Owners of small above-ground pools want a clean floor without pushing a brush. We need a suction-side automatic pool cleaner that roams the floor, driven only by the pool's own filter pump, with no electricity in the water. It keeps the debris it picks up, so that the pump's filter is spared. The kit includes the hose, a way to turn the suction down, and the connection to the pool wall.

We sell online, at the cheap end, 60,000 kits a year. The kit must survive parcel handling, go together without tools, and let an owner replace a worn or damaged part instead of returning the whole kit. It lives in chlorinated water, sand and sun, on a soft vinyl liner that it must not cut.

The maker is a plastics moulder with hand assembly benches. It has no plastic welding equipment, and metal parts must be bought or simply cut.

| Target or limit | Value |
|---|---|
| Pump | 86 W, 3,785 L/h, suction up to 0.25 bar |
| Pool | round, up to 4.9 m across; wall port up to 1 m above the floor |
| Time to clean the floor | one 4 h pump run |
| Debris held | 0.35 kg, wet |
| Debris size | pebbles up to 7 mm taken in; grains over 0.5 mm kept |
| Cleaner without hose | at most 700 x 210 x 180 mm |
| Kit mass | at most 4.5 kg |
| Lifting out by the hose | 50 N pull |
| Opening to empty | by hand, at most 25 N |
| Suction openings near the wall | no gap over 8 mm |
| Wall port | 32 mm bore, push-in |
| Hose ends | standard 38 mm (1 1/2 in) push-on cuffs, 28 mm deep |

The designer's answer:

## What the pump and the pool ask

- **Flow:** 3,785 L/h is 1.05 L/s. Everything must run on this and at most 0.25 bar.
- **Reach:** from a port 1 m up to the far edge of the floor is √(4.9² + 1²) = 5.0 m.
- **Speed:** the floor is 18.9 m². A foot 0.16 m wide needs a path of 118 m. Random travel should cover it about three times, so 354 m in 240 min, or 1.5 m/min.
- **Worst loads:** 0.25 bar on a clogged head, and 50 N on the hose when the cleaner is hauled out.

## Moving without a motor

| Option | For | Against |
|---|---|---|
| Turbine, reducer and driven wheels | steady travel | gears and bearings run in sandy water; many pieces for a cheap kit |
| One tube, shut by a valve | fewest pieces | each stroke stops the whole hose: 6.0 m of 32 mm bore holds 5 kg of water |
| Two tubes, shut in turn | flow in the hose carries on | needs a manifold |

Two tubes win. Each has a 24 mm bore and is 256 mm long, so it holds 0.116 kg of water moving at 1.05 L/s / 452 mm² = 2.3 m/s. Stopping that column gives at most 0.27 N·s, toward the hose. At an estimated 5 strokes a second, 1.5 m/min needs 5 mm a stroke.

The tubes rise at 30° from the sole. That leaves cos 30° = 87% of the stroke for travel; 45° would leave 71% and lift the foot more.

## The rocking wedge

A TPU wedge rocks 19.7° between two seats that form a V. The flow moves it. It turns on a 4 mm stainless pin in a 4.2 mm bore. If the pin carried the full suction on one face (0.025 MPa x 28 x 66 mm = 46 N, spread over 28 mm between cheeks 30.4 mm apart), its bending stress would be 23 x (15.2 - 7) / 6.3 = 30 MPa, which is low for stainless steel.

The wedge is the wearing part. Its bore opens through a 3.2 mm throat, so it snaps off the pin, and a tab lets the owner pull it out through the inlet once the basket is out.

## Keeping the debris on board

Sending debris down the hose would load the filter and drag sand through the valve. A basket ahead of the valve lets only the finest grains through. It holds about 0.3 L, which is 0.35 kg of wet debris with some sand in it (1.17 kg/L). Its polyester mesh has 0.3 mm openings.

Two tunnels, 24 mm wide and 8.5 mm high, run from the toe to the mouth. A 31.6 mm throat gives 1.05 L/s / 784 mm² = 1.3 m/s, enough to lift a 7 mm pebble, which sinks at roughly 0.6 m/s. A rubber flap closes the mouth when the pump stops.

To empty it, the owner presses a sprung button 2.6 mm. The bottom plate then swings open 104° and the basket drops out. The spring's rate is 70,000 x 0.8⁴ / (8 x 6.2³ x 3.5) = 4.3 N/mm. Squeezed 1.4 mm at rest and 4.0 mm when pressed, it gives 6 N and 17 N.

## Landing on the sole

With the pump off, the cleaner may sink on its side. A sealed float above the tubes and a steel bar below them turn the cleaner upright. The bar is 15 x 15 x 60 mm: 13.5 cm³ x 7.85 = 106 g. The whole cleaner should weigh about 50 g in water, acting 30 mm ahead of the mouth and inside treads that reach 59 mm. This is an estimate, still to be tested.

The foot is soft TPU, with a turned-up toe lip for folds in the liner.

## Hose, swivel and regulator

A hose of our own would need its own tools. Stock sections with 38 mm cuffs cost none, and a damaged one is replaced singly. Ten sections total 5.94 m; nine 28 mm overlaps leave 5.68 m. With regulator and adapter, the hose to the wall adds 0.34 m, so 6.0 m in all.

Only this wall hose is our own, and takes a blow mould. It is 280 mm long, with a 38 mm cuff at each end. A stock cuff has to stretch 0.7 mm a side over a spigot's barb; these cuffs, of stiffer LDPE, stretch 0.4 mm. Regulator and adapter have 38 mm spigots too, as at 45 and 35 mm they would fit no stock section.

A clamped weight can be moved along the hose to balance its lift. Screws would need a screwdriver, so an O-ring holds its two halves. Stretched from 60 to 71 mm, and with a stiffness of about 5 MPa, it should pull them together with 2 x 4.9 x 5 x 0.18 = 9 N.

A swivel lets the cleaner turn without twisting the hose. Its collar snaps over two barbs on the ball's neck. At 50 N they bear on about 7.6 mm², or 6.6 MPa.

The regulator is a sleeve turned 90° over a 15 mm bypass port. A bar splits its window into two slots 6.5 mm high, to keep fingers out. An O-ring's friction holds the setting. A cemented ring keeps the sleeve on; held only by the hose's cuff, it could slide off the 15 mm port once the hose is pulled off.

That would also leave the regulator's 31 mm bore open, so three bars cross its pool-side spigot. This grid can't help where the hose to the wall pulls off, and the adapter has none, so a clamp with a wing screw holds each of that hose's two cuffs.

## Materials and processes

At 60,000 a year, moulds pay for the rigid plastic shapes, apart from the plain tubes. The seams of bracket and ball are lapped and cemented, since the maker cannot weld.

| Pieces | Material | Process | What it asks of the shape |
|---|---|---|---|
| Valve body, hood, clasp, bracket halves, twin socket, ball halves, collar, regulator | ABS, UV-stabilised | injection moulding | mostly 2 to 3 mm walls, draft; cementable |
| Baffle, bottom plate, hose-weight halves | PVC | injection moulding | denser than water, so they help the cleaner or hose sink |
| Basket, swivel spigot, wall adapter | PP | injection moulding; basket over its mesh | upright bars that draw straight |
| Basket mesh | polyester | heat-set over a pad | follows the basket's core |
| Wedge, foot | TPU | injection moulding | undercuts may stretch |
| Thrust washers | acetal | injection moulding | flat rings |
| Drive tubes | PVC | extruded, sawn | plain ends |
| Wall hose | LDPE | blow moulding | nearly even wall |
| Return flap | EPDM | die cut | flat |
| Ballast | mild steel, zinc plated | sawn | plain bar |
| Clasp spring | stainless steel | coiled to order | closed ends |
| Hose sections, hose clamps, pins, screws, O-rings | EVA, stainless steel, EPDM | bought | standard sizes |

The ball halves share one mould, and so do the hose-weight halves.

## Putting it together

1. Pin the wedge between the baffle's cheeks, slide both into the valve body, and drive one screw.
2. Cement on the hood, then the tubes.
3. Cement the bracket halves round the tubes, with the ballast inside.
4. Assemble ball, swivel and twin socket, and cement them to the tubes.
5. Fit spring, clasp and flap to the bottom plate. Add basket and head, slide in the hinge pin, and stretch on the foot, whose two ears trap the pin.
6. Stretch the O-ring onto the regulator, slide on the sleeve, and cement on the ring, clear of the sleeve.
7. Push the wall hose onto the regulator's end without bars and close its clamp, so that the owner can't fit the regulator back to front.

The owner slips the weight's O-ring over the last long hose, pushes the hoses together, and closes the clamp at the wall adapter by its wing. The weight's halves then go round the hose, and the O-ring is rolled into their groove.

## Check against the brief

The tests and changes named below hold up the release.

| Target | Verdict |
|---|---|
| Pump, 0.25 bar | to be tested; a clogged basket's bars should see about 12 MPa |
| Pool 4.9 m across | met: 6.0 m of hose for 5.0 m |
| Floor in 4 h | probably missed, and to be tested: suction holds the sole down with about 15 N. At an assumed friction of 0.3, 5 mm a stroke allows a moving mass of 0.23² / (2 x 4.5 x 0.005) = 1.2 kg, water included. Judged by its outer volume, the flooded cleaner comes to roughly 1.8 kg, which would move only about 3 mm a stroke, so the tubes must be longer or the hold-down less |
| 0.35 kg of wet debris | missed with wet leaves alone: about 0.3 L at 1 kg/L is 0.3 kg, so the basket must grow to more than 0.35 L; only a brim-full load with sand in it, at 1.17 kg/L, gets there now |
| Pebbles 7 mm, grains 0.5 mm | tunnels 8.5 mm and mesh 0.3 mm fit; sealing round the basket to be tested |
| 700 x 210 x 180 mm | met: 635 x 186 x 159 mm |
| Kit 4.5 kg | to be weighed: specified at 4.0 kg, of which stock hose 1.4 kg |
| 50 N pull | to be tested: the swivel's barbs see only 6.6 MPa in a straight pull, but the push-on cuffs may part |
| Opening at 25 N | met: 17 N from the spring, plus slight friction |
| Gaps near the wall 8 mm | partly met: 6.5 mm at the regulator's window and, with the pool hose pulled off, (31.2 - 3 x 1.6) / 4 = 6.6 mm at its grid. A clamp that slips or is left open, a regulator turned back to front when the wall hose is replaced, or an adapter pulled out of the port, still leaves an open end, which can trap hair or a child's hand; the clamps' hold, the adapter's hold in the port and the flow lost have to be tested. The wall hose also needs fixings that the owner can't leave open, a spare that comes with regulator and adapter fitted, and a guard in the port itself; none is in the model yet |
| 32 mm port | met: nose tapers from 32.4 to 27.6 mm |
| 38 mm cuffs | met: swivel, sections, wall hose, regulator and wall adapter all join at 38 mm, 28 mm deep; the regulator's 31 mm bore may cost some flow |
| Assembly without tools | met: cuffs, clamps and the hose weight's O-ring all go on by hand; the weight's grip on the hose has to be tested |
| Replaceable parts | met: wedge, basket, foot and hoses come off; the cemented body and the regulator are replaced whole, and each is sold as a spare |
| Parcel handling, care of the liner | to be tested, also with the steel clamps against the liner |
| Chlorinated water, sand and sun | open: chlorine attacks acetal, so the thrust washers need another plastic, such as UHMW polyethylene; the TPU must be an ether grade, which water doesn't break down; wear by sand is to be tested |
| Cheap | not costed |

Trade-offs I accept:

- The basket's shoulder laps the hood's shelf by less than 1 mm at the heel, so its moulded size must be held closely.
- The float works only while its cemented seam stays tight.
- The regulator's ring is cemented, so a worn O-ring there means a new regulator.
- The 850 and 1,000 mm hose sections must lie bent in a carton sized for the cleaner.

One risk I don't accept: between cleaner and regulator, cuffs that part by hand can also part under a hard pull, and leave an open suction end. If they part below 50 N, they need a lock.

design.py (build123d, millimetres) builds the pieces and their assembly, and ends with product, the parts list, where each made piece names the folder of its shop programs. Its other words: bodies: what moves as one, the first standing still; joins: how the copies of a body hold; joints: a tree, each at 0 in the pose drawn; after: joints that move first; holds_by: the pair that keeps a setting, or hand, or load; lifted: off the floor for this move; stops: copies that meet at the end of a range; springs: their two ends; order: each copy with the way it comes from, and how far; show: about six seconds of the product at work; comes_out: pulls right out; flexes: a piece that bends as the hinge; limbs: a latch, tab or flap that bends as part of its piece; yearly: how many are made in a year; spec: the ratings, loads, sizes and flows of such a product; drives: what moves each axis; tools: tool points with their payload. Part 1 of 2:

FILE: design.py
"""Twin-tube suction pool cleaner with a debris basket, with its hose, flow regulator and wall adapter."""

from functools import cache
from math import asin, cos, degrees, radians, sin, tan

from build123d import *


# Mouldings
WALL = 2.5
DRAFT, RIB_DRAFT, PIN_DRAFT = 1, 0.6, 0.55
RIB = 2
PLAY = 0.3
LIP_W, LIP_HEIGHT, LIP_PLAY = 1, 1, 0.1  # the lap of a cemented seam, and its room for cement
CEMENT = 0.05  # room for solvent cement, a side
GRIP = 0.04  # a spigot is this much over size, a side
STRETCH = 0.022  # soft cuffs are made this share under size
HOSE_BARB = 0.35  # on the spigots of swivel, regulator and wall adapter
SCREW_D, SCREW_LENGTH, PILOT_D, BOSS_D = 2.9, 13, 2.3, 6  # tapping screws
CLEAR_D = 3.2
WASHER_D, WASHER_T = 9, 1  # the captive washer of an ISO 10510 screw

# The cleaner's frame: y along the tubes toward the hose, z = 0 midway between them
AXIS_HEIGHT, LEAN = 83.6, 4.2
TUBE_D, TUBE_WALL, TUBE_PITCH = 28, 2, 44
TUBE_START, TUBE_END = -15, 241
TUBE_R = TUBE_D / 2
TUBE_HEIGHTS = (TUBE_PITCH / 2, -TUBE_PITCH / 2)

# Valve body: a V-shaped chamber, whose two walls are the seats
FACE_Y, PIVOT_Y, SOCKET_END = -101, -21, 5
SEAT_ANGLE = 22
NOSE_R = 11
BODY_HALF, NOSE_HALF = 25, 20.5
BODY_CROWN, BODY_EDGE_R = 1.5, 3
BODY_REVEAL, BODY_SEAM = 0.6, 0.3  # the groove against the hood, and the ridge along the top
LEDGE, LEDGE_HALF, LEDGE_END = 1, 14, -84
SEAT_R = NOSE_R - WALL - LEDGE
NOSE_GAP, CUP_RELIEF = 0.4, 0.6  # the wedge has 0.2 of play on its pin, so that its nose never rubs
SLEEVE_R = 16.8
SOCKET_LINE = [(SLEEVE_R, TUBE_START), (15.7, -30), (11.2, -77)]  # radius, y
PASSAGE = [(12.6, TUBE_START), (12.3, -30), (8.1, -77)]
PORT_LAND = (7.5, 12.3, 14)  # blunts the ports' lips: half width, half height, length
BODY_RIBS, RIB_HALF = (-14, -5.5, 3), 12.5
BAFFLE_SCREW_Z, BAFFLE_HOLE_DEPTH = -36, 11.2

# Wedge and baffle
WEDGE_ANGLE, WEDGE_FACE, WEDGE_HALF = 25, 66, 14
WEDGE_NOSE_R, WEDGE_RIM, WEDGE_BULGE = SEAT_R - NOSE_GAP, 3.4, 4
WEB_T, RIPPLE_PITCH, RIPPLE_HEIGHT = 4, 18, 3
DIMPLE_D, DIMPLE_DEPTH, DIMPLE_PITCH = 6, 1.2, (8.5, 20)
VALVE_PIN_D, VALVE_PIN_LENGTH, PIVOT_HOLE_D = 4, 36, 4.2  # a DIN 7 length
THROAT_W, THROAT_MOUTH = 3.2, 6  # the wedge snaps on and off its pin
PULL_TAB = (8, 1.3, 12)  # half width, half thickness, length
CHEEK_IN, CHEEK_T = 15.2, 1.8  # at the tip
INLET_HALF = 32  # a worn wedge is drawn halfway out of the inlet by its tab, then slants down out of the hood
WINDOW_HALF, WINDOW_TOP, WINDOW_BOTTOM = 22, 39.5, -41.3
SWING = 2 * (SEAT_ANGLE - WEDGE_ANGLE / 2 + degrees(asin((SEAT_R - WEDGE_NOSE_R) / WEDGE_FACE)))

# The head's frame: z up from the sole, y toward the toe
TUBE_SLOPE = 30
HEAD_HEIGHT, SEAM_Z = 114, 43.3  # the hood's top edge: above the sole, and above the middle of the tubes
PLATE_BOTTOM, PLATE_TOP, PLATE_R = 6, 8.5, 66
BAND_R, BAND_TOP, BAND_EDGE_R = 57.5, 37, 2.5
PAD_R, PAD_TOP, PAD_ANGLE, PAD_EDGE_R = 63.5, 30, 64, 0.8
PAD_NIB_R, PAD_NIB_TOP = 1.3, 16
HOOD_BASE = (33, [(0, -43.5), (30.5, -38), (46, 0), (23, 49)])  # height, and half the outline from heel to toe
HOOD_CROWN = (116, [(0, -13), (22.5, -11.5), (24.7, -4), (25.2, 4)])
FACET_ANGLE, FACET_EDGE_R = 41, 3
RECESS_R, RECESS_CENTRE, RECESS_HALF = 83.7, 40, 41.5  # wall behind the clasp
HINGE_Y, HINGE_Z, KNUCKLE_R = 62.5, 13, 3.3
HINGE_PIN_D, HINGE_PIN_LENGTH, HINGE_HOLE_D, LUG_HALF = 3, 35, 3.25, 9  # the pin lies free in lug and knuckles
EAR_T, EAR_HALF, EAR_PLAY = 2.5, 2.5, 0.4  # the foot's two ears shut the pin in
PLATE_OPENING = 104
RIM_TOP = 11  # labyrinth lip on the bottom plate
MOUTH_R, CHIMNEY_TOP = 16, 24
FLAP_R, FLAP_T, FLAP_LIFT = 20, 1.5, 45
FLAP_SCREWS = [(7, -26), (-7, -26)]
FLAP_HOLE_D, FLAP_SEAT = 5.4, 1.25  # each washer seats on a collar, and squeezes the flap by a sixth
BASKET_WALL, BASKET_GAP, BASKET_TOP = 2, 2, 94  # holds 0.3 litres
INLET_GAP = 3  # between basket and baffle
BASKET_TIERS = [(38, 64, 0), (69, BASKET_TOP, 2.5)]  # each tier's window sill, its top, and its step inward
BAR_W, FACE_BARS, FLANK_BARS = 5, (-18, -6, 6, 18), (-17, -5, 7)  # the bars between them, at x and at y
STANDOFF_Y, STANDOFF_GAP = 27, 0.5  # clogged, it leans on the baffle on both sides of the inlet: about 12 MPa at full suction
MESH_T = 0.3  # polyester, with openings of 0.3; drawn as a plain skin

# Clasp: a push button that slides on the bottom plate
CLASP_HALF, CLASP_TOP, CLASP_CORNER_R, CLASP_FLARE = 40, 31, 14, 1.8
CLASP_BOTTOM, CLASP_IN_R = PLATE_TOP + 0.2, 55.3
CLASP_TRAVEL = 2.6
GUIDES, GUIDE_TOP = [(24, -47), (-24, -47)], 20
HOOK_Y, HOOK_HALF, HOOK_T, HOOK_BARB, HOOK_TOP, HOOK_LAND = -49.3, 6, 2.6, 1.7, 30, 0.7
CATCH_Z, CATCH_PLAY = 25, 0.5  # the barb's underside, and the room between it and the hood's sill
TAB_HALF, TAB_BOTTOM, TAB_LEAD = 9.5, 19, 0.9
SPRING_D, SPRING_WIRE, SPRING_COILS, SPRING_FREE = 7, 0.8, 3.5, 10  # 6 N at rest, 17 N pressed
SPRING_SEAT, SPRING_POST = -54.8, -46.2
CRADLE_LENGTH, CRADLE_HEIGHT, SEAT_LEAD = 5.6, 1.3, 0.8  # the free spring lies in the cradle until the clasp is on
SPRING_Z = PLATE_TOP + SPRING_D / 2 + 0.1

# Foot
SOLE_Z, SOLE_HOLE_R, FOOT_TOP, FOOT_LIP = 3.5, 24, 11, 1.7
HEEL_R, HEEL_ANGLE, HEEL_BOTTOM, HEEL_RAMP = 74.8, 140, 2.5, 9
TOE_R, TOE_OFFSET, TOE_ANGLE, TOE_T, TOE_RISE = 79.5, 7, 212, 2.5, 6.5
TREAD_RADII, TREAD_W = (38, 58), 4  # suction holds it down with about 15 N
CHANNEL_W, CHANNELS = 16, (0, 180, 242, 298)  # gaps in the treads for sand
TUNNEL_W, TUNNELS = 24, (58, 122)  # 8.5 high from the toe to the mouth, for leaves, twigs and pebbles
TUNNEL_LEAN = 15  # of their sides

# Bracket with the float above the tubes and the weight pod below
RING_START, RING_END = 149, 187
BRACKET_RIBS = (164.5, 174.5, 184.5)
SEAM_T, FLOAT_SEAM, POD_SEAM = 2, 2.5, 2
# The float from its seam outward: x, from y, to y, from z, to z
FLOAT = [(0, 140, 235, 46.5, 94), (6, 140.2, 234.5, 47.5, 92.5), (12, 140.5, 234, 51, 89.5), (17.5, 141, 233, 56, 86), (21.5, 142, 231.5, 61, 82), (24, 144, 229.5, 65.5, 78), (24.8, 146.5, 227, 69, 75)]
FLOAT_CHAMFER, FLOAT_NOSE, FLOAT_BLEND = (0.15, 0.23), (0.5, 0.25), 0.08  # as shares of its height
POD_START, POD_UPRIGHT, POD_TOP, POD_BOTTOM = 115, 152, -41.5, -68
POD_HALF = (12.6, 14.5)  # at its start and at its end
# Flooded, the cleaner weighs 50 g in water, 30 mm ahead of its mouth: it stands on its treads, and the float over the ballast rights it
BALLAST_W, BALLAST_LENGTH, BALLAST_EDGE_R, BALLAST_BED = 15, 60, 1, 0.2  # bedded in glue on the floor of a sealed cell
BALLAST_RIBS, BALLAST_PLAY = (130, 174.5), 0.5  # a side; takes a bar that is rolled 0.5 over size

# Manifold and swivel
FERRULE_START, FERRULE_R = 215, 17
TWIN_START, TWIN_END, TWIN_R, TWIN_RIBS = 221, 243, 20.2, (222.5, 232, 241.5)
STUB_R, STUB_SEAT_R, STUB_START = 19, 17.6, 224
TWIN_STEP = STUB_START - 0.2
BALL_Y, BALL_R = 289, 43
VANE_END, SHOULDER_CONE = 301, 0.3
LIP_AT, LIP_ARC = 69, 56  # the lap between the ball's halves
NECK = [(25, 338), (22.8, 351), (21.7, 363.4)]  # radius of each step, and where it ends
COLLAR_LINE = [(25.8, 338.2), (25.7, 346.6), (25.2, 346.8), (25.1, 352), (24.5, 352.5), (23.8, 372.5), (22.9, 374), (21.9, 374), (21.6, 384)]
BARB_Y, BARB_LENGTH, BARB_HALF, BARB_HEIGHT = 342, 4, 3, 0.8
THRUST_T, THRUST_R, FLANGE_T, FLANGE_R = 2.5, 21.6, 2.6, 21.4
END_PLAY, WATER_FILM = 0.25, 0.05  # on each face of the slack washer, and of the one that the hose pulls on
FLANGE_Y = NECK[-1][1] + THRUST_T + 2 * END_PLAY
SHOULDER_Y = FLANGE_Y + FLANGE_T + THRUST_T + 2 * WATER_FILM
JOURNAL_R, COLLAR_JOURNAL_R, TAIL_Y, HOSE_Y = 18.9, 19.5, 351, 385

# Hose: sectional pool cleaner hose with standard 38 mm (1 1/2 in) taper cuffs
HOSE_R, HOSE_ROOT_R, HOSE_PITCH = 20, 19.3, 5.7
HOSE_BORE_R = 18.7  # the folds are drawn shallow and the bore smooth; they really reach in to a bore of 32
HOSE_GRAMS = 235  # a metre, with the whole length of those folds
CUFF_R, CUFF_DEPTH, CUFF_TAPER, CUFF_BORE_R = 19, 28, 0.3, 16.7  # the 38 mm male cuff
CUFF_LENGTH, LEADER_CUFF, END_CUFF, HOSE_SHOULDER, CUFF_OUTER_R = 30, 58, 50, 16, 20.8
LEADER, SHORT, LONG, METRE = 265, 280, 850, 1000  # lengths as ordered, over the cuffs
SECTIONS = [LEADER, METRE, *3 * [SHORT, LONG], SHORT, METRE]
# Each joint of the coil: x, y, z, heading, climb; and the points that the hose passes on its way there
WEIGHT_AT = (306, 351, 38.5, 180, 6)
COIL = [
    ((14, 618, 30, 76, -3), [(-1, 524, 39)]),
    ((211, 526, 26, 141, 6), [(58, 720, 21.5), (128, 771, 20.5), (195, 801, 20.5), (276, 821, 20.5), (351, 785, 20.5), (407, 722, 20.5), (437, 650, 20.5), (435, 560, 20.5), (390, 496, 20.5), (310, 477, 20.5)]),
    ((170, 737, 71, 60, -3), [(150, 590, 41), (137, 658, 66)]),
    ((287, 476, 63, 159, 3), [(250, 825, 64), (329, 845, 63), (414, 819, 66), (469, 751, 63), (495, 667, 59), (492, 579, 60), (449, 505, 61), (375, 464, 60)]),
    ((190, 668, 72, 71, -6), [(179, 564, 75)]),
    ((274, 439, 23, 161, -2), [(248, 775, 61), (327, 804, 62), (406, 780, 45), (458, 718, 23), (483, 630, 21), (477, 549, 20.5), (439, 474, 20.5), (370, 427, 21)]),
    ((103, 604, 34, 104, 5), [(151, 508, 28)]),
    ((519, 677, 22, -80, 1), [(105, 722, 53), (137, 795, 60), (165, 873, 27), (230, 929, 20.5), (319, 937, 20.5), (403, 905, 20.5), (453, 838, 20.5), (494, 768, 20.5)]),
    ((472, 440, 28, -127, 2), [(526, 549, 26)]),
    ((134, 951, 40, 19, 0), [(402, 365, 32), WEIGHT_AT, (204, 374, 52), (153, 428, 61), (118, 482, 66), (80, 580, 72), (66, 663, 72), (50, 738, 58), (23, 835, 31), (38, 897, 33)]),
]

# Wall hose: a blow moulding as long as a short section, with a 38 mm cuff at each end
WALL_HOSE_R, WALL_HOSE_T = 20.2, 1.5  # outside its cuffs, and its wall: the bore stretches 0.4 a side over a barb
WALL_FOLD_R, WALL_FOLD_PITCH, WALL_FOLDS = 22.2, 7, 31

# Hose clamps: they hold both cuffs of the hose to the wall, behind the spigots' barbs
CLAMP_W, CLAMP_T, CLAMP_AT = 9, 0.8, 11  # the last from the cuff's mouth

# Hose weight: 22 g in water, as much as 1.4 m of hose lifts; it is set along the hose until the sole lies flat
WEIGHT_R, WEIGHT_W, WEIGHT_EDGE_R, WEIGHT_SIDE, WEIGHT_GAP = 38, 31, 9, 6, 0.6
WEIGHT_ROLL = 25
WEIGHT_BAND_BORE, WEIGHT_BAND_CORD, WEIGHT_GROOVE = 60, 2.5, 2.9  # an O-ring, stretched by hand round both halves
WEIGHT_SEAT_R = HOSE_R - 0.3  # squeezes the hose's ribs
WEIGHT_WALL, WEIGHT_RIB, WEIGHT_CELLS = 4, 3, (19, 23)  # where the middle cells end and the outer ones begin

# Regulator and wall adapter
REGULATOR_HALF, REGULATOR_RING = 25, 5.5
REGULATOR_R, SLEEVE_PLAY = 19.75, 0.15  # a close taper: shut, it leaks a fiftieth of the flow
REGULATOR_SLEEVE_R, REGULATOR_RIM_R, REGULATOR_SLEEVE_HALF, REGULATOR_RIM = 22.6, 24.6, 19, 11
REGULATOR_TURN, LUG_ANGLE, LUG_LENGTH, LUG_R = 90, 10, 6, 22.2
GRID_BAR, GRID_PITCH, GRID_DEPTH = 1.6, 8.2, 3  # leaves gaps of 6.6 when the pool hose is off
BYPASS_D, BYPASS_Z = 15, -3  # wide open it passes 0.7 litres a second
BYPASS_SLOT, BYPASS_BAR = (16, 6.5), 2  # too narrow for a finger
O_RING_BORE, O_RING_CORD, O_RING_SQUEEZE, O_RING_GROOVE, O_RING_Z = 35, 2.5, 0.15, 3.3, 8.2  # stretched round the pipe
ADAPTER_GAP, ADAPTER_FLANGE_R, ADAPTER_FLANGE_T = 11, 40, 2.2
ADAPTER_NOSE, ADAPTER_NOSE_R = 54, (16.2, 13.8)  # wedges into a 32 mm pool wall port
ADAPTER_Z = REGULATOR_HALF + SHORT + ADAPTER_GAP  # from the middle of the regulator

LOW = (Align.CENTER, Align.CENTER, Align.MIN)
CLEANER = Location((0, 0, AXIS_HEIGHT), (-LEAN, 0, 0))
HEAD_IN_CLEANER = Location((0, FACE_Y, SEAM_Z), (-TUBE_SLOPE, 0, 0)) * Location((0, 0, -HEAD_HEIGHT))
CLEANER_IN_HEAD = HEAD_IN_CLEANER.inverse()
HEAD = CLEANER * HEAD_IN_CLEANER


def slope(length, angle=DRAFT):
    return length * tan(radians(angle))


def about_y(outline, height=0):
    """A solid of revolution about a line along y at that height; outline: (radius, y)."""
    with BuildPart() as solid:
        with BuildSketch(Plane.XY.offset(height)):
            Polygon(*outline, align=None)
        revolve(axis=Axis((0, 0, height), (0, 1, 0)))
    return solid.part


def about_z(outline):
    """A solid of revolution about z; outline: (radius, z)."""
    with BuildPart() as solid:
        with BuildSketch(Plane.XZ):
            Polygon(*outline, align=None)
        revolve(axis=Axis.Z)
    return solid.part


def to_axis(line):
    """Closes a line of (radius, length) on its axis."""
    return [(0, line[0][1]), *line, (0, line[-1][1])]


def post(radius, z0, z1, at=(0, 0), draft=DRAFT):
    """A round post along z that narrows from z0 to z1."""
    return Pos(*at) * about_z(to_axis([(radius, z0), (radius - slope(abs(z1 - z0), draft), z1)]))


def pilot(diameter, mouth, floor, at):
    """The cored hole for a tapping screw."""
    return post(diameter / 2 + slope(abs(floor - mouth), PIN_DRAFT) / 2, mouth, floor, at, PIN_DRAFT)


def block(plane, u, v, height, draft=RIB_DRAFT, both=False):
    """A drafted block that stands on the rectangle u x v of a plane."""
    with BuildPart() as solid:
        with BuildSketch(plane):
            with Locations((sum(u) / 2, sum(v) / 2)):
                Rectangle(abs(u[1] - u[0]), abs(v[1] - v[0]))
        extrude(amount=height, taper=draft, both=both)
    return solid.part


def cross_hole(diameter, y, z, length):
    """A round bar along x."""
    return Solid.make_cylinder(diameter / 2, length, Plane((-length / 2, y, z), z_dir=(1, 0, 0)))


def sector(radius, angle, toward):
    """A slice of a disc, about the direction toward."""
    with BuildSketch() as sketch:
        with BuildLine():
            arc = CenterArc((0, 0), radius, toward - angle / 2, angle)
            Polyline(arc @ 1, (0, 0), arc @ 0)
        make_face()
    return sketch.sketch


def vee(nose, half_angle, length):
    """A V with a round nose about the origin, open toward -x."""
    angle = radians(half_angle)
    x, y, high = nose * sin(angle), nose * cos(angle), (length * sin(angle) + nose) / cos(angle)
    with BuildSketch() as sketch:
        with BuildLine():
            Polyline((x, y), (-length, high), (-length, -high), (x, -y))
            ThreePointArc((x, -y), (nose, 0), (x, y))
        make_face()
    return sketch.sketch


# ---------------------------------------------------------------- valve

PIVOT_PLANE = Plane.YZ.shift_origin((0, PIVOT_Y, 0))
CHAMBER = PIVOT_Y - FACE_Y


def chamber(inset, crown, past):
    """The valve chamber, inset from its skin, and running past its open end."""
    nose_y, end_y = PIVOT_Y + NOSE_R, FACE_Y - past
    end_half = BODY_HALF + past * (BODY_HALF - NOSE_HALF) / (nose_y - FACE_Y)
    with BuildPart() as solid:
        with BuildSketch(PIVOT_PLANE):
            add(vee(NOSE_R - inset, SEAT_ANGLE, CHAMBER + 2 * past))
        extrude(amount=BODY_HALF + past, taper=crown, both=True)
        with BuildSketch():
            Polygon((inset - end_half, end_y), (end_half - inset, end_y), (NOSE_HALF - inset, nose_y + 1), (inset - NOSE_HALF, nose_y + 1), align=None)
        extrude(amount=CHAMBER, both=True, mode=Mode.INTERSECT)
    return solid.part


@cache
def valve_room():
    """The inside of the chamber, less the seats' ledges and the baffle's boss."""
    with BuildPart() as room:
        add(chamber(WALL, 0, 6))
        with BuildPart(mode=Mode.SUBTRACT):
            add(block(Plane.XZ.offset(-PIVOT_Y - NOSE_R), (-LEDGE_HALF - 0.8, LEDGE_HALF + 0.8), (-CHAMBER, CHAMBER), PIVOT_Y + NOSE_R - LEDGE_END))
            with BuildSketch(PIVOT_PLANE):
                add(vee(SEAT_R, SEAT_ANGLE, CHAMBER))
                with Locations((CUP_RELIEF + 0.2, 0)):
                    Circle(SEAT_R - 0.2)
            extrude(amount=BODY_HALF, both=True, mode=Mode.SUBTRACT)
        add(block(Plane.XZ.offset(-PIVOT_Y + 1), (-PORT_LAND[0], PORT_LAND[0]), (-PORT_LAND[1], PORT_LAND[1]), PORT_LAND[2], -DRAFT))
        add(about_y(to_axis([(BOSS_D / 2, FACE_Y), (BOSS_D / 2 + 0.2, LEDGE_END + 2)]), BAFFLE_SCREW_Z), mode=Mode.SUBTRACT)
        add(about_y(to_axis([(PILOT_D / 2 + 0.1, FACE_Y), (PILOT_D / 2, FACE_Y + BAFFLE_HOLE_DEPTH)]), BAFFLE_SCREW_Z))
    return room.part


def tube_socket(height):
    """A tube's seat with its lead-in, and the passage on to the valve's port."""
    seat = TUBE_R + CEMENT
    mouth = seat + slope(SOCKET_END - TUBE_START, 0.5)
    return about_y(to_axis([(mouth + 0.5, SOCKET_END), (mouth, SOCKET_END - 0.5), (seat, TUBE_START), *PASSAGE]), height)


def twin_ribs(places, z0, z1):
    """Cross ribs between two sleeves."""
    return [block(Plane.YZ, (y - RIB / 2, y + RIB / 2), (z0, z1), RIB_HALF, both=True) for y in places]


def make_valve_body():
    with BuildPart() as body:
        add(chamber(0, BODY_CROWN, 6))
        fillet([e for e in body.edges() if abs(e.center().X) > NOSE_HALF - 1 and e.center().Y > FACE_Y], BODY_EDGE_R)
        split(bisect_by=Plane.XZ.offset(-FACE_Y), keep=Keep.BOTTOM)
        chamfer(body.faces().sort_by(Axis.Y)[0].edges(), BODY_REVEAL)
        with BuildSketch(PIVOT_PLANE):
            add(vee(NOSE_R + BODY_SEAM, SEAT_ANGLE, CHAMBER - 2 * BODY_REVEAL))
        extrude(amount=BODY_SEAM, both=True)
        for height in TUBE_HEIGHTS:
            add(about_y(to_axis([(SLEEVE_R - 0.6, SOCKET_END), (SLEEVE_R, SOCKET_END - 0.6), *SOCKET_LINE]), height))
        add(twin_ribs(BODY_RIBS, TUBE_HEIGHTS[0] - 1, TUBE_HEIGHTS[1] + 1))
        add(block(Plane.YZ, (PIVOT_Y, SOCKET_END), (-TUBE_R, TUBE_R), RIB / 2, 0, both=True))
        add(valve_room(), mode=Mode.SUBTRACT)
        add([tube_socket(height) for height in TUBE_HEIGHTS], mode=Mode.SUBTRACT)
    return body.part


WEDGE_LENGTH = WEDGE_FACE * cos(radians(WEDGE_ANGLE / 2)) - WEDGE_NOSE_R * sin(radians(WEDGE_ANGLE / 2))


def dimples():
    """Six dimples in the wedge's end, which upset the flow and start it rocking."""
    high = WEDGE_FACE * sin(radians(WEDGE_ANGLE / 2)) + WEDGE_NOSE_R
    y = -WEDGE_LENGTH - WEDGE_BULGE * (1 - DIMPLE_PITCH[1] / 2 / high)
    line = to_axis([(DIMPLE_D / 2 + 0.3, y - 2), (DIMPLE_D / 2, y + DIMPLE_DEPTH / 2), (DIMPLE_D / 4, y + DIMPLE_DEPTH)])
    return [Pos(X=k * DIMPLE_PITCH[0]) * about_y(line, side * DIMPLE_PITCH[1] / 2) for k in (-1, 0, 1) for side in (1, -1)]


def keyhole():
    """The wedge's bore, open to the nose by a throat with a lead-in; suction presses the closed side onto the pin."""
    with BuildSketch(Plane.YZ) as sketch:
        jaw = [(0, THROAT_W / 2), (VALVE_PIN_D - 1, THROAT_W / 2), (WEDGE_NOSE_R + 0.5, THROAT_MOUTH / 2)]
        Polygon(*[(y, -z) for y, z in jaw], *jaw[::-1], align=None)
        Circle(PIVOT_HOLE_D / 2)
    return sketch.sketch


def make_wedge():
    """Built about its pin, with its wide end toward -y."""
    pocket_start, pocket_end = -WEDGE_NOSE_R + 2, -WEDGE_LENGTH + WEDGE_RIM - 1
    with BuildPart() as wedge:
        with BuildSketch(Plane.YZ):
            outline = vee(WEDGE_NOSE_R, WEDGE_ANGLE / 2, WEDGE_LENGTH)
            add(outline)
            high = outline.bounding_box().max.Y
            Polygon((-WEDGE_LENGTH, high), (-WEDGE_LENGTH - WEDGE_BULGE, 0), (-WEDGE_LENGTH, -high), align=None)
        extrude(amount=WEDGE_HALF, both=True)
        add(block(Plane.XY, (-WEDGE_HALF, WEDGE_HALF), (-CHAMBER, CHAMBER), high + 1, both=True), mode=Mode.INTERSECT)
        with BuildPart(mode=Mode.SUBTRACT):
            pocket = WEDGE_HALF - WEDGE_RIM - 0.4
            add(block(Plane.XY, (-pocket, pocket), (pocket_end, pocket_start), high + 1, -DRAFT, both=True))
            with BuildSketch(Plane.YZ):
                with BuildLine():
                    crests = [(-k * RIPPLE_PITCH / 2, (-1) ** k * RIPPLE_HEIGHT / 2) for k in range(9)]
                    top, bottom = (Spline(*[(y, z + side * WEB_T / 2) for y, z in crests]) for side in (1, -1))
                    Line(top @ 0, bottom @ 0)
                    Line(top @ 1, bottom @ 1)
                make_face()
            extrude(amount=WEDGE_HALF, both=True, mode=Mode.SUBTRACT)
        add(block(Plane.XZ.offset(WEDGE_LENGTH), (-PULL_TAB[0], PULL_TAB[0]), (-PULL_TAB[1], PULL_TAB[1]), PULL_TAB[2], DRAFT))
        add(dimples(), mode=Mode.SUBTRACT)
        extrude(keyhole(), amount=CHEEK_IN, both=True, mode=Mode.SUBTRACT)
    return wedge.part


def make_baffle():
    """The inlet plate, with two cheeks that carry the wedge's pin."""
    root = slope(CHAMBER + NOSE_R, 0.5)
    with BuildPart() as baffle:
        with BuildSketch():
            Polygon((CHEEK_IN - root, FACE_Y), (CHEEK_IN + CHEEK_T + root, FACE_Y), (CHEEK_IN + CHEEK_T, PIVOT_Y + NOSE_R), (CHEEK_IN, PIVOT_Y + NOSE_R), align=None)
            mirror(about=Plane.YZ)
        extrude(amount=CHAMBER, both=True)
        with BuildSketch(PIVOT_PLANE):
            add(vee(NOSE_R - WALL - 0.2, SEAT_ANGLE, CHAMBER))
        extrude(amount=BODY_HALF, both=True, mode=Mode.INTERSECT)
        add(block(Plane.XZ.offset(-FACE_Y), (-BODY_HALF, BODY_HALF), (WINDOW_BOTTOM + PLAY, WINDOW_TOP - PLAY), -CHAMBER - NOSE_R), mode=Mode.INTERSECT)
        with BuildSketch(Plane.XZ.offset(-FACE_Y)):
            with Locations((0, (WINDOW_TOP + WINDOW_BOTTOM) / 2)):
                RectangleRounded(2 * (WINDOW_HALF - PLAY), WINDOW_TOP - WINDOW_BOTTOM - 2 * PLAY, 2)
            RectangleRounded(2 * (CHEEK_IN - root), 2 * INLET_HALF, 1, mode=Mode.SUBTRACT)
            with Locations((0, BAFFLE_SCREW_Z)):
                Circle(CLEAR_D / 2, mode=Mode.SUBTRACT)
        extrude(amount=WALL)
        add(cross_hole(PIVOT_HOLE_D, PIVOT_Y, 0, 2 * BODY_HALF), mode=Mode.SUBTRACT)
    return baffle.part


# ---------------------------------------------------------------- head

VALVE_FACE = Plane(CLEANER_IN_HEAD * Location((0, FACE_Y, 0), (90, 0, 0)))


def hood_section(height, half, inset):
    """One level of the hood: a crowned heel facet between two round flanks."""
    heel, corner, flank, toe = half
    with BuildSketch() as sketch:
        with BuildLine():
            ThreePointArc((-corner[0], corner[1]), heel, corner)
            ThreePointArc(corner, flank, toe)
            Line(toe, (-toe[0], toe[1]))
            ThreePointArc((-toe[0], toe[1]), (-flank[0], flank[1]), (-corner[0], corner[1]))
        make_face()
        if inset:
            offset(amount=-inset, kind=Kind.INTERSECTION)
    return sketch.sketch.face().moved(Pos(Z=height))


@cache
def hood_cone(inset):
    """The faceted cone, inset from its skin."""
    with BuildPart() as cone:
        loft([hood_section(*level, inset * 1.05) for level in (HOOD_BASE, HOOD_CROWN)], ruled=True)
        split(bisect_by=Plane(Location((0, 0, HEAD_HEIGHT), (FACET_ANGLE, 0, 0))).offset(-inset), keep=Keep.BOTTOM)
        if not inset:
            fillet([e for e in cone.edges() if e.center().Y < HOOD_CROWN[1][1][1] and e.center().Z > BAND_TOP or e.center().Y < -1 and e.center().Z > BASKET_TOP and abs(e.center().X) < HOOD_CROWN[1][1][0]], FACET_EDGE_R)
        split(bisect_by=VALVE_FACE.offset(inset), keep=Keep.TOP)
    return cone.part


def pads(inset):
    """The raised pad on each side of the band."""
    with BuildPart() as solid:
        for toward in (0, 180):
            with BuildSketch(Plane.XY.offset(PLATE_TOP)):
                add(sector(PAD_R - inset, PAD_ANGLE - 2 * degrees(inset / BAND_R), toward))
            extrude(amount=PAD_TOP - PLATE_TOP - inset, taper=RIB_DRAFT)
        if not inset:
            fillet([e for e in solid.edges() if e.center().Z > PLATE_TOP + 1 and abs(e.center().X) > WALL], PAD_EDGE_R)
            for end in (1, -1):
                with PolarLocations(PAD_R - PAD_NIB_R, 2, end * PAD_ANGLE / 2):
                    add(post(PAD_NIB_R + 0.4, PLATE_TOP, PAD_NIB_TOP))
    return solid.part


def tunnels(wall, top, length):
    """The two ways for coarse debris, from the mouth out through the toe, widened by wall."""
    half = TUNNEL_W / 2 + wall
    with BuildPart() as ways:
        for toward in TUNNELS:
            with BuildSketch(Plane.YZ.rotated((0, 0, toward))):
                Polygon(*[(side * (half + slope(PLATE_TOP - z, TUNNEL_LEAN)), z) for side, z in ((-1, 0), (1, 0), (1, top), (-1, top))], align=None)
            extrude(amount=length)
    return ways.part


def tunnel_notches():
    """The hood's rim steps over the tunnels' roofs."""
    return tunnels(WALL + 0.2, RIM_TOP + 0.05, PLATE_R)


def debris_room(inset, z0, z1):
    """The round room in the band, flattened at the heel, inset from its walls."""
    fall = slope(z0 - PLATE_TOP)
    with BuildPart() as room:
        add(post(BAND_R - WALL - inset - fall, z0, z1))
        add(post(RECESS_R - RIB - inset - slope(z0 - PLATE_TOP, RIB_DRAFT), z0, z1, (0, RECESS_CENTRE), RIB_DRAFT), mode=Mode.INTERSECT)
    return room.part


def clasp_outline(margin):
    """The clasp's wide arch, drawn through the heel of the band."""
    with BuildPart() as arch:
        with BuildSketch(Plane.XZ.offset(BAND_R / 2)) as sketch:
            Trapezoid(2 * (CLASP_HALF + margin), CLASP_TOP + margin, 90 - DRAFT, align=(Align.CENTER, Align.MIN))
            fillet(sketch.vertices().group_by(Axis.Y)[-1], CLASP_CORNER_R + margin)
        extrude(amount=BAND_R)
    return arch.part


def hood_window():
    """The opening toward the valve; the baffle's plate enters it and locates the hood."""
    return CLEANER_IN_HEAD * block(Plane.XZ.offset(-FACE_Y), (-WINDOW_HALF, WINDOW_HALF), (WINDOW_BOTTOM, WINDOW_TOP), WALL + 0.1, -2 * DRAFT)


def catch_window(past=1):
    """The window in the hood's tab that the clasp's hook enters."""
    return block(Plane.XZ.offset(-HOOK_Y - 1), (-HOOK_HALF - 0.5, HOOK_HALF + 0.5), (CATCH_Z - CATCH_PLAY, HOOK_TOP + 1), RIB + 2 + past, 0)


def make_hood():
    shelf = BAND_TOP - WALL
    with BuildPart() as hood:
        add(post(BAND_R, PLATE_TOP, BAND_TOP))
        fillet(hood.edges().sort_by(Axis.Z)[-1], BAND_EDGE_R)
        add([pads(0), hood_cone(0)])
        with BuildPart():  # hinge lug
            with BuildSketch(Plane.YZ):
                with Locations((HINGE_Y, HINGE_Z)):
                    Circle(KNUCKLE_R)
                    Rectangle(HINGE_Y - BAND_R + WALL, 2 * KNUCKLE_R, align=(Align.MAX, Align.CENTER))
            extrude(amount=2 * LUG_HALF, both=True)
            add(block(Plane.XY.offset(HINGE_Z), (-LUG_HALF, LUG_HALF), (0, 2 * HINGE_Y), 2 * KNUCKLE_R, both=True), mode=Mode.INTERSECT)
        add([post(BAND_R - WALL, PLATE_TOP, shelf), pads(WALL)], mode=Mode.SUBTRACT)
        with BuildPart():  # wall behind the clasp
            add(block(Plane.XY.offset(PLATE_TOP), (-RECESS_HALF - RIB, RECESS_HALF + RIB), (-BAND_R, 0), shelf - PLATE_TOP, -RIB_DRAFT))
            add(post(BAND_R - 1, PLATE_TOP, shelf), mode=Mode.INTERSECT)
            add(post(RECESS_R - RIB, PLATE_TOP, shelf, (0, RECESS_CENTRE), RIB_DRAFT), mode=Mode.SUBTRACT)
            with BuildPart(mode=Mode.SUBTRACT):
                add(block(Plane.XY.offset(PLATE_TOP), (-RECESS_HALF, RECESS_HALF), (-2 * BAND_R, 0), shelf - PLATE_TOP))
                add(post(RECESS_R - 0.2, PLATE_TOP, shelf, (0, RECESS_CENTRE), -RIB_DRAFT), mode=Mode.SUBTRACT)
        with BuildPart(mode=Mode.SUBTRACT):
            add(clasp_outline(PLAY))
            add(post(RECESS_R + 1, 0, shelf, (0, RECESS_CENTRE), 0), mode=Mode.SUBTRACT)
        with BuildPart() as tab:  # its chamfer meets the hook's ramp as the plate shuts
            add(block(Plane.XY.offset(shelf), (-TAB_HALF, TAB_HALF), (HOOK_Y - 0.1 - RIB, HOOK_Y - 0.1), TAB_BOTTOM - shelf))
            chamfer(tab.edges().group_by(Axis.Z)[0].sort_by(Axis.Y)[-1], TAB_LEAD)
        add([hood_cone(WALL), hood_window(), catch_window(), tunnel_notches()], mode=Mode.SUBTRACT)
        add(cross_hole(HINGE_HOLE_D, HINGE_Y, HINGE_Z, HINGE_PIN_LENGTH), mode=Mode.SUBTRACT)
    return hood.part


BASKET_BOTTOM, BASKET_SHOULDER = RIM_TOP + 0.05, BAND_TOP - WALL - PLAY


@cache
def basket_tier(top, inset):
    """One tier of the basket, which follows the hood's cone, up to that height."""
    (low, base), (high, crown) = HOOD_BASE, HOOD_CROWN
    share = (top - low) / (high - low)
    level = [(x + share * (u - x), y + share * (v - y)) for (x, y), (u, v) in zip(base, crown)]
    with BuildPart() as tier:
        loft([hood_section(height, half, (WALL + BASKET_GAP + inset) * 1.05) for height, half in (HOOD_BASE, (top, level))], ruled=True)
        split(bisect_by=VALVE_FACE.offset(WALL + INLET_GAP + inset), keep=Keep.TOP)
    return tier.part


@cache
def basket_form(inset):
    """The basket's stepped cup, inset from its skin."""
    with BuildPart() as cup:
        add([basket_tier(top - inset, step + inset) for _, top, step in BASKET_TIERS])
        if inset:
            extrude(cup.faces().sort_by(Axis.Z)[0], amount=2 * BASKET_WALL, taper=-DRAFT)
        add(debris_room(PLAY + inset, BASKET_BOTTOM, BASKET_SHOULDER - inset))
    return cup.part


def basket_bars():
    """Upright plates, out of which the basket's wall takes its bars."""
    half, base = BAR_W / 2, Plane.XY.offset(BASKET_SHOULDER)
    return [*[block(base, (x - half, x + half), (-BAND_R, BAND_R), BASKET_TOP, PIN_DRAFT) for x in FACE_BARS],
            *[block(base, (side * FACE_BARS[-1], side * BAND_R), (y - half, y + half), BASKET_TOP, PIN_DRAFT) for y in FLANK_BARS for side in (1, -1)]]


def basket_windows():
    """A row of windows in each tier, from a sill that is square to the wall up through the step, so that the mould draws straight."""
    with BuildPart() as windows:
        for sill, top, step in BASKET_TIERS:
            inside = basket_tier(top - BASKET_WALL, step + BASKET_WALL)
            with BuildPart():
                loft([basket_tier(z, step + inset).faces().sort_by(Axis.Z)[-1] for z, inset in ((sill - 1, BASKET_WALL + 1), (sill + 1, -1))], ruled=True)
                add(post(BAND_R, sill + 1, top + 1))
                add(inside, mode=Mode.SUBTRACT)
                extrude(inside.faces().sort_by(Axis.Z)[-1], amount=2 * BASKET_WALL, mode=Mode.SUBTRACT)
        add(basket_bars(), mode=Mode.SUBTRACT)
    return windows.part


def make_basket():
    """The frame, moulded over the mesh; suction presses the mesh against its bars."""
    sill, top, _ = BASKET_TIERS[0]
    with BuildPart() as basket:
        add([block(Plane.XY.offset(sill), (x - RIB, x + RIB), (0, STANDOFF_Y), top - sill) for x in (FACE_BARS[0], FACE_BARS[-1])])
        split(bisect_by=VALVE_FACE.offset(WALL + STANDOFF_GAP), keep=Keep.TOP)
        add(basket_form(0))
        add(basket_form(BASKET_WALL), mode=Mode.SUBTRACT)
        add(basket_windows(), mode=Mode.SUBTRACT)
    return basket.part


def make_basket_mesh():
    with BuildPart() as mesh:
        add(basket_form(BASKET_WALL))
        add(basket_form(BASKET_WALL + MESH_T), mode=Mode.SUBTRACT)
        split(bisect_by=Plane.XY.offset(BASKET_SHOULDER))
    return mesh.part


def hinge_bore():
    """The pin's way through both knuckles, with a lead-in at each end."""
    end, radius = HINGE_PIN_LENGTH / 2, HINGE_HOLE_D / 2
    return Pos(0, HINGE_Y, HINGE_Z) * Rot(Y=90) * about_z(to_axis([(radius + 0.5, -end), (radius, 0.5 - end), (radius, end - 0.5), (radius + 0.5, end)]))


def make_bottom_plate():
    with BuildPart() as plate:
        add(about_z([(MOUTH_R + 3, PLATE_BOTTOM), (PLATE_R, PLATE_BOTTOM), (PLATE_R, PLATE_TOP), (MOUTH_R + 4.5, PLATE_TOP), (MOUTH_R + 2.4, RIM_TOP),
                     (MOUTH_R + 2.1, CHIMNEY_TOP), (MOUTH_R - 0.2, CHIMNEY_TOP), (MOUTH_R, RIM_TOP - 1)]))
        with BuildPart() as rim:
            add(debris_room(PLAY, PLATE_TOP, RIM_TOP))
            add(about_z(to_axis([(BAND_R - WALL - PLAY + 0.1, PLATE_TOP), (BAND_R - WALL - PLAY - 1.4, RIM_TOP)])), mode=Mode.INTERSECT)
            add(debris_room(PLAY + WALL, PLATE_TOP, RIM_TOP), mode=Mode.SUBTRACT)
        with BuildPart():  # the tunnels' roofs
            add(tunnels(WALL, RIM_TOP, PLATE_R))
            add(about_z([(MOUTH_R + 1, PLATE_TOP), (PLATE_R - FOOT_LIP - 0.2, PLATE_TOP), (PLATE_R - FOOT_LIP - 0.3, RIM_TOP), (MOUTH_R + 1, RIM_TOP)]), mode=Mode.INTERSECT)
        add(tunnels(0, PLATE_TOP, TOE_R), mode=Mode.SUBTRACT)
        for at in FLAP_SCREWS:
            add([post(BOSS_D / 2 + 0.7, PLATE_TOP, CHIMNEY_TOP, at, RIB_DRAFT), post(FLAP_HOLE_D / 2 - 0.1, CHIMNEY_TOP, CHIMNEY_TOP + FLAP_SEAT, at)])
            add(block(Plane.XY.offset(PLATE_TOP), (at[0] - RIB / 2, at[0] + RIB / 2), (at[1], -MOUTH_R), CHIMNEY_TOP - PLATE_TOP))
            add(pilot(PILOT_D, CHIMNEY_TOP + FLAP_SEAT, PLATE_TOP, at), mode=Mode.SUBTRACT)
        with BuildPart():  # the spring's cradle and post
            across = (PLAY - SPRING_D / 2, SPRING_D / 2 - PLAY)
            add(block(Plane.XY.offset(PLATE_TOP), across, (SPRING_POST - CRADLE_LENGTH, SPRING_POST + 1), CRADLE_HEIGHT))
            add(about_y(to_axis([(SPRING_D / 2 + 0.05, y) for y in (SPRING_SEAT, SPRING_POST + 1)]), SPRING_Z), mode=Mode.SUBTRACT)
            add(block(Plane.XY.offset(PLATE_TOP), across, (SPRING_POST, SPRING_POST + 1.8), SPRING_D))
        for side in (1, -1):
            with BuildPart():
                with BuildSketch(Plane.YZ):
                    with Locations((HINGE_Y, HINGE_Z)):
                        Circle(KNUCKLE_R)
                        Rectangle(2 * KNUCKLE_R, HINGE_Z, align=(Align.CENTER, Align.MAX))
                extrude(amount=side * HINGE_PIN_LENGTH)
                across = (side * (LUG_HALF + PLAY), side * HINGE_PIN_LENGTH / 2)
                add(block(Plane.XY.offset(PLATE_TOP), across, (HINGE_Y - KNUCKLE_R + 0.01, HINGE_Y + KNUCKLE_R - 0.01), HINGE_Z), mode=Mode.INTERSECT)
        add(hinge_bore(), mode=Mode.SUBTRACT)
        with BuildSketch(Plane.XY.offset(PLATE_BOTTOM)):  # the slots guide the clasp and end its travel
            with Locations(*[(x, y + CLASP_TRAVEL / 2) for x, y in GUIDES]):
                SlotOverall(BOSS_D + CLASP_TRAVEL, BOSS_D + PLAY, rotation=90)
        extrude(amount=WALL, mode=Mode.SUBTRACT)
    return plate.part


def spring_pocket():
    """The clasp's room for its spring, the lead-in to its seat, and the way up under the barb."""
    base, half = Plane.XY.offset(CLASP_BOTTOM), SPRING_D / 2 + PLAY
    return [block(base, (-half, half), (SPRING_SEAT - 0.05, SPRING_POST), SPRING_D + 0.3),
            block(base, (-half, half), (SPRING_SEAT - SEAT_LEAD, SPRING_POST), 2 * SEAT_LEAD, 30),
            block(base, (-HOOK_HALF - PLAY, HOOK_HALF + PLAY), (HOOK_Y - HOOK_BARB - 0.5, HOOK_Y + 0.2), CATCH_Z - CLASP_BOTTOM)]


def make_clasp():
    base, housing = Plane.XY.offset(CLASP_BOTTOM), HOOK_HALF + PLAY + RIB
    with BuildPart() as clasp:
        with BuildSketch(Plane.XZ):
            with BuildLine():
                lip, top = (BAND_R + CLASP_FLARE, CLASP_BOTTOM + 1.5), (BAND_R - 0.2, CLASP_TOP)
                RadiusArc(lip, top, 130)
                Polyline(top, (CLASP_IN_R + 0.2, CLASP_TOP), (CLASP_IN_R, CLASP_BOTTOM), (lip[0], CLASP_BOTTOM), lip)
            make_face()
        revolve(axis=Axis.Z)
        add(clasp_outline(0), mode=Mode.INTERSECT)
        add(block(base, (-housing, housing), (-CLASP_IN_R - 1, HOOK_Y + HOOK_T + 0.1), SPRING_D + 0.3 + RIB))
        with BuildPart():  # the hook
            with BuildSketch(Plane.YZ):
                Polygon((HOOK_Y, SPRING_Z), (HOOK_Y + HOOK_T, SPRING_Z), (HOOK_Y + HOOK_T - 0.2, HOOK_TOP), (HOOK_Y + HOOK_T - 0.2 - HOOK_LAND, HOOK_TOP),
                        (HOOK_Y - HOOK_BARB, CATCH_Z + 0.6), (HOOK_Y - HOOK_BARB, CATCH_Z), (HOOK_Y, CATCH_Z), align=None)
            extrude(amount=housing, both=True)
            add(block(Plane.XY.offset(SPRING_Z), (-HOOK_HALF, HOOK_HALF), (-BAND_R, 0), HOOK_TOP), mode=Mode.INTERSECT)
        add(spring_pocket(), mode=Mode.SUBTRACT)
        for at in GUIDES:
            add([post(BOSS_D / 2, CLASP_BOTTOM, GUIDE_TOP, at), post(BOSS_D / 2, CLASP_BOTTOM, PLATE_BOTTOM + 0.2, at, 0), post(BOSS_D / 2, PLATE_BOTTOM + 0.2, PLATE_BOTTOM - 0.2, at, 45)])
            add(block(base, (at[0] - RIB, at[0] + RIB), (at[1] - 4.3, at[1]), GUIDE_TOP - CLASP_BOTTOM))
            add(pilot(PILOT_D, PLATE_BOTTOM - 0.2, GUIDE_TOP, at), mode=Mode.SUBTRACT)
    return clasp.part


def flap_outline():
    tab = FLAP_SCREWS[0]
    with BuildSketch() as sketch:
        RectangleRounded(2 * (tab[0] + 6), 6 - tab[1], 3, align=(Align.CENTER, Align.MAX))
        Circle(FLAP_R)
        with Locations(*FLAP_SCREWS):
            Circle(FLAP_HOLE_D / 2, mode=Mode.SUBTRACT)
    return sketch.sketch


def make_return_flap():
    with BuildPart() as flap:
        extrude(flap_outline(), amount=FLAP_T)
    return flap.part


HUB_R = PLATE_R + WALL


def toe_line(rise, start, end):
    """The toe lip's underside, raised by rise, between two radii."""
    return [(r, PLATE_TOP + rise + slope(max(r - HUB_R, 0), TOE_RISE)) for r in (start, HUB_R, end)]


def heel_ramp():
    """What is cut from under both ends of the heel's rim."""
    end = -HEEL_R * cos(radians(HEEL_ANGLE / 2))
    with BuildPart() as ramp:
        with BuildSketch(Plane.YZ):
            Polygon((end - HEEL_RAMP, HEEL_BOTTOM), (end + HEEL_RAMP, HEEL_BOTTOM), (end + HEEL_RAMP, FOOT_TOP - 4), (end, FOOT_TOP - 4), align=None)
        extrude(amount=2 * HEEL_R, both=True)
        add(post(HUB_R - 1, 0, FOOT_TOP, draft=0), mode=Mode.SUBTRACT)
    return ramp.part


def make_foot():
    with BuildPart() as foot:
        with BuildSketch(Plane.XZ) as section:  # thick rim round the heel
            Polygon((HUB_R - 1, FOOT_TOP), (HUB_R, FOOT_TOP), (HEEL_R - 0.3, FOOT_TOP - 1), (HEEL_R, HEEL_BOTTOM), (HEEL_R - 2.7, HEEL_BOTTOM), (HEEL_R - 3.1, FOOT_TOP - 3.6), (HUB_R - 1, FOOT_TOP - 3), align=None)
            fillet(section.vertices().sort_by_distance((HEEL_R, FOOT_TOP))[0], 4)
        revolve(axis=Axis.Z)
        extrude(sector(2 * HEEL_R, HEEL_ANGLE, -90), amount=FOOT_TOP, mode=Mode.INTERSECT)
        add(heel_ramp(), mode=Mode.SUBTRACT)
        with BuildPart():  # thin lip round the toe, turned up to ride over folds in the liner
            add(about_z([*toe_line(0, HUB_R - 1, 2 * TOE_R), *toe_line(TOE_T, 2 * TOE_R, HUB_R - 1)]))
            add(post(TOE_R, 0, 2 * FOOT_TOP, (0, TOE_OFFSET), 0), mode=Mode.INTERSECT)
            extrude(sector(2 * TOE_R, TOE_ANGLE, 90), amount=2 * FOOT_TOP, mode=Mode.INTERSECT)
        add(about_z([(SOLE_HOLE_R, SOLE_Z), (HUB_R - 1, SOLE_Z), (HUB_R, SOLE_Z + 1), (HUB_R, FOOT_TOP), (PLATE_R - FOOT_LIP + 1, FOOT_TOP),
                     (PLATE_R - FOOT_LIP, PLATE_TOP + 1), (PLATE_R - FOOT_LIP, PLATE_TOP), (PLATE_R, PLATE_TOP), (PLATE_R, PLATE_BOTTOM), (SOLE_HOLE_R - 1, PLATE_BOTTOM)]))
        with BuildPart():  # treads, with channels that lead water and dirt to the mouth
            for r in TREAD_RADII:
                add(about_z([(r - TREAD_W / 2, SOLE_Z), (r - TREAD_W / 2 + 0.6, 0), (r + TREAD_W / 2 - 0.6, 0), (r + TREAD_W / 2, SOLE_Z)]))
            with BuildSketch():
                for toward in CHANNELS:
                    Rectangle(PLATE_R, CHANNEL_W, toward, align=(Align.MIN, Align.CENTER))
            extrude(amount=SOLE_Z, taper=DRAFT, mode=Mode.SUBTRACT)
        add(tunnels(0, PLATE_TOP, TOE_R), mode=Mode.SUBTRACT)
        with BuildSketch():  # room for the clasp's screws
            with Locations(*[(x, y + CLASP_TRAVEL / 2) for x, y in GUIDES]):
                SlotOverall(WASHER_D + CLASP_TRAVEL + 1, WASHER_D + 1, rotation=90)
        extrude(amount=PLATE_BOTTOM, mode=Mode.SUBTRACT)
        ear = HINGE_PIN_LENGTH / 2 + EAR_PLAY
        add(block(Plane.XY.offset(PLATE_TOP), (-ear, ear), (BAND_R, HINGE_Y + KNUCKLE_R + 1), FOOT_TOP, 0), mode=Mode.SUBTRACT)
        for side in (1, -1):
            add(block(Plane.XY.offset(PLATE_TOP), (side * ear, side * (ear + EAR_T)), (HINGE_Y - EAR_HALF + 0.5, HINGE_Y + EAR_HALF), HINGE_Z + EAR_HALF - PLATE_TOP))
    return foot.part


# ---------------------------------------------------------------- tubes and bracket


def make_tube():
    with BuildPart() as tube:
        with BuildSketch(Plane.XZ):
            Circle(TUBE_R)
            Circle(TUBE_R - TUBE_WALL, mode=Mode.SUBTRACT)
        extrude(amount=TUBE_START - TUBE_END)
    return tube.part

def float_outline(inset, row=FLOAT[0]):
    """The float from the side, at one row of its loft."""
    x, start, end, bottom, top = row
    rise = inset * cos(asin(x / FLOAT[-1][0]))
    start, end, bottom, top, high = start + inset, end - inset, bottom + rise, top - rise, top - bottom
    with BuildSketch() as sketch:
        Polygon((start, bottom), (end, bottom), (end, top), (start + FLOAT_CHAMFER[0] * high - 0.3 * rise, top), (start, top - FLOAT_CHAMFER[1] * high + 0.5 * rise), align=None)
        for corner, share in zip((top, bottom), FLOAT_NOSE):
            fillet(sketch.vertices().sort_by_distance((end, corner))[0], share * high - rise)
        if inset <= 0:
            fillet(sketch.vertices().sort_by(Axis.X)[:3], FLOAT_BLEND * high - inset)
    return sketch.sketch


@cache
def float_half(inset):
    """Half the float, inset from its skin."""
    with BuildPart() as half:
        for row in FLOAT:
            with BuildSketch(Plane.YZ.offset(row[0] * (1 - inset / FLOAT[-1][0]))):
                add(float_outline(inset, row))
        loft()
    return half.part


def pod_outline(inset):
    """The weight pod and its upright from the side."""
    with BuildSketch() as sketch:
        Polygon((POD_START, POD_BOTTOM), (RING_END, POD_BOTTOM), (RING_END, TUBE_HEIGHTS[1]), (POD_UPRIGHT, TUBE_HEIGHTS[1]), (POD_UPRIGHT, POD_TOP), (POD_START, POD_TOP), align=None)
        if inset:
            offset(amount=-inset, kind=Kind.ARC)
    return sketch.sketch


@cache
def pod_half(inset):
    """Half the weight pod, inset from its skin."""
    with BuildPart() as half:
        with BuildSketch(Plane.YZ):
            add(pod_outline(inset))
        extrude(amount=POD_HALF[1] + 1, taper=DRAFT)
        with BuildSketch(Plane.XY):
            Polygon(*to_axis([(POD_HALF[0] - inset, POD_START - 1), (POD_HALF[1] - inset, RING_END + 1)]), align=None)
        extrude(amount=POD_BOTTOM - 1, mode=Mode.INTERSECT)
        if inset:
            add(block(Plane.YZ, (POD_UPRIGHT - WALL, RING_END), (POD_TOP - WALL, POD_TOP), POD_HALF[1], -DRAFT), mode=Mode.SUBTRACT)  # roofs the ballast's cell
            top = POD_BOTTOM + WALL + BALLAST_BED + BALLAST_W + 2 * BALLAST_PLAY
            for y in BALLAST_RIBS:
                for x, bottom in ((BALLAST_W / 2 + BALLAST_PLAY, POD_BOTTOM), (BALLAST_W / 4, top)):
                    add(block(Plane.YZ.offset(x), (y - 0.7, y + 0.7), (bottom, POD_TOP - WALL / 2), POD_HALF[1], -RIB_DRAFT), mode=Mode.SUBTRACT)
        else:
            fillet([e for e in half.edges() if e.center().X > 1 and e.center().Z < TUBE_HEIGHTS[1] - 1], WALL + 0.5)
    return half.part


def tube_troughs():
    """The tubes' seats, right through the rings and the seam."""
    return [about_y(to_axis([(TUBE_R + CEMENT, y) for y in (RING_START - 2 * POD_SEAM, RING_END + 2 * POD_SEAM)]), height) for height in TUBE_HEIGHTS]


@cache
def bracket_half():
    with BuildPart() as half:
        with BuildSketch(Plane.YZ):  # the seam's flange and the web
            add(float_outline(-FLOAT_SEAM))
            add(pod_outline(-POD_SEAM))
            with Locations(((RING_START + RING_END) / 2, TUBE_HEIGHTS[0])):
                Rectangle(RING_END - RING_START, 2 * TUBE_PITCH)
        extrude(amount=SEAM_T)
        add([float_half(0), pod_half(0)])
        for height in TUBE_HEIGHTS:
            add(about_y(to_axis([(SLEEVE_R - 1, RING_START), (SLEEVE_R - 0.2, RING_START + 1), (SLEEVE_R, RING_END - 1), (SLEEVE_R - 1, RING_END)]), height))
        add(twin_ribs(BRACKET_RIBS, TUBE_HEIGHTS[1], FLOAT[3][3]))
        split(bisect_by=Plane.YZ)
        add([float_half(WALL), pod_half(WALL), *tube_troughs()], mode=Mode.SUBTRACT)
    return half.part


def cell_outlines(inset):
    """The rims of the float and of the ballast's cell, inset from their skin."""
    with BuildSketch() as sketch:
        add(float_outline(inset))
        with Locations(((POD_START + RING_END) / 2, (POD_TOP + POD_BOTTOM) / 2)):
            Rectangle(RING_END - POD_START - 2 * inset, POD_TOP - POD_BOTTOM - 2 * inset)
    return sketch.sketch


def bracket_lap(margin):
    """The lip round the inner edge of both cells, or with a margin its rebate."""
    with BuildPart() as lap:
        with BuildSketch(Plane.YZ):
            add(cell_outlines(WALL - LIP_W - margin))
            if not margin:
                add(cell_outlines(WALL), mode=Mode.SUBTRACT)
        extrude(amount=LIP_HEIGHT + margin)
    return lap.part


def make_right_bracket():
    with BuildPart() as bracket:
        add(bracket_half())
        add(bracket_lap(LIP_PLAY), mode=Mode.SUBTRACT)
    return bracket.part


def make_left_bracket():
    with BuildPart() as bracket:
        add(bracket_half())
        mirror(about=Plane.YZ, mode=Mode.REPLACE)
        add(bracket_lap(0))
    return bracket.part


def make_ballast():
    with BuildPart() as ballast:
        with BuildSketch(Plane.XZ):
            RectangleRounded(BALLAST_W, BALLAST_W, BALLAST_EDGE_R)
        extrude(amount=BALLAST_LENGTH / 2, both=True)
    return ballast.part


# ---------------------------------------------------------------- manifold and swivel


def twin_bore(height):
    """One bore of the twin socket: the tube's seat, then the ball's stub."""
    return about_y(to_axis([(TUBE_R + 0.6, FERRULE_START), (TUBE_R + CEMENT, FERRULE_START + 0.6), (TUBE_R + CEMENT, TWIN_STEP),
                            (STUB_SEAT_R + CEMENT, TWIN_STEP), (STUB_SEAT_R + CEMENT + 0.2, TWIN_END)]), height)


def make_twin_socket():
    with BuildPart() as socket:
        for height in TUBE_HEIGHTS:
            add(about_y(to_axis([(FERRULE_R - 0.5, FERRULE_START), (FERRULE_R, FERRULE_START + 0.5), (FERRULE_R, TWIN_START - 0.3), (TWIN_R - 0.6, TWIN_START), (TWIN_R, TWIN_START + 0.6), (TWIN_R, TWIN_END)]), height))
            top = height + FERRULE_R  # each ferrule has a shallow notch
            add(block(Plane.YZ, (FERRULE_START + 2, TWIN_START - 1.5), (top - 1.6, top + 1), TUBE_R, -RIB_DRAFT, both=True), mode=Mode.SUBTRACT)
        add(twin_ribs(TWIN_RIBS, *TUBE_HEIGHTS))
        add(block(Plane.YZ, (FERRULE_START, TWIN_RIBS[-1]), TUBE_HEIGHTS, RIB / 2, 0, both=True))
        add([twin_bore(height) for height in TUBE_HEIGHTS], mode=Mode.SUBTRACT)
    return socket.part


@cache
def ball_form(inset):
    """The ball with its neck and two stubs, inset from its skin; its shoulders are coned for draft."""
    radius, steps = BALL_R - inset, []
    for (r, end), (_, start) in zip(NECK, [(0, BALL_Y), *NECK]):
        steps += [(r - inset, start - inset), (r - inset, end - inset - SHOULDER_CONE)]
    steps[-1:] = [(steps[-1][0], NECK[-1][1] + inset - SHOULDER_CONE), (steps[-1][0] - WALL, NECK[-1][1] + inset)]
    with BuildPart() as ball:
        with BuildSketch():
            with Locations((0, BALL_Y)):
                Circle(radius)
            split(bisect_by=Plane.YZ)
            Polygon(*to_axis(steps), align=None)
        revolve(axis=Axis.Y)
        seat = STUB_SEAT_R - inset * (STUB_SEAT_R - TUBE_R - CEMENT) / WALL
        for height in TUBE_HEIGHTS:
            add(about_y(to_axis([(seat - 4, STUB_START - inset), (seat, STUB_START - inset + 2 * SHOULDER_CONE), (seat, TWIN_END + inset),
                                 (STUB_R - inset, TWIN_END + inset + SHOULDER_CONE), (STUB_R - inset, BALL_Y)]), height))
    return ball.part


def ball_lip(toward, margin):
    """The tongue on one rim of a ball half, or the rebate for it on the other."""
    with BuildPart() as lip:
        with BuildSketch(Plane.YZ.shift_origin((0, BALL_Y, 0))):
            add(sector(BALL_R - WALL + LIP_W + margin, LIP_ARC + 10 * margin, toward))
            Circle(BALL_R - WALL - 4 * margin, mode=Mode.SUBTRACT)
        extrude(amount=LIP_HEIGHT + margin if margin else -LIP_HEIGHT)
    return lip.part
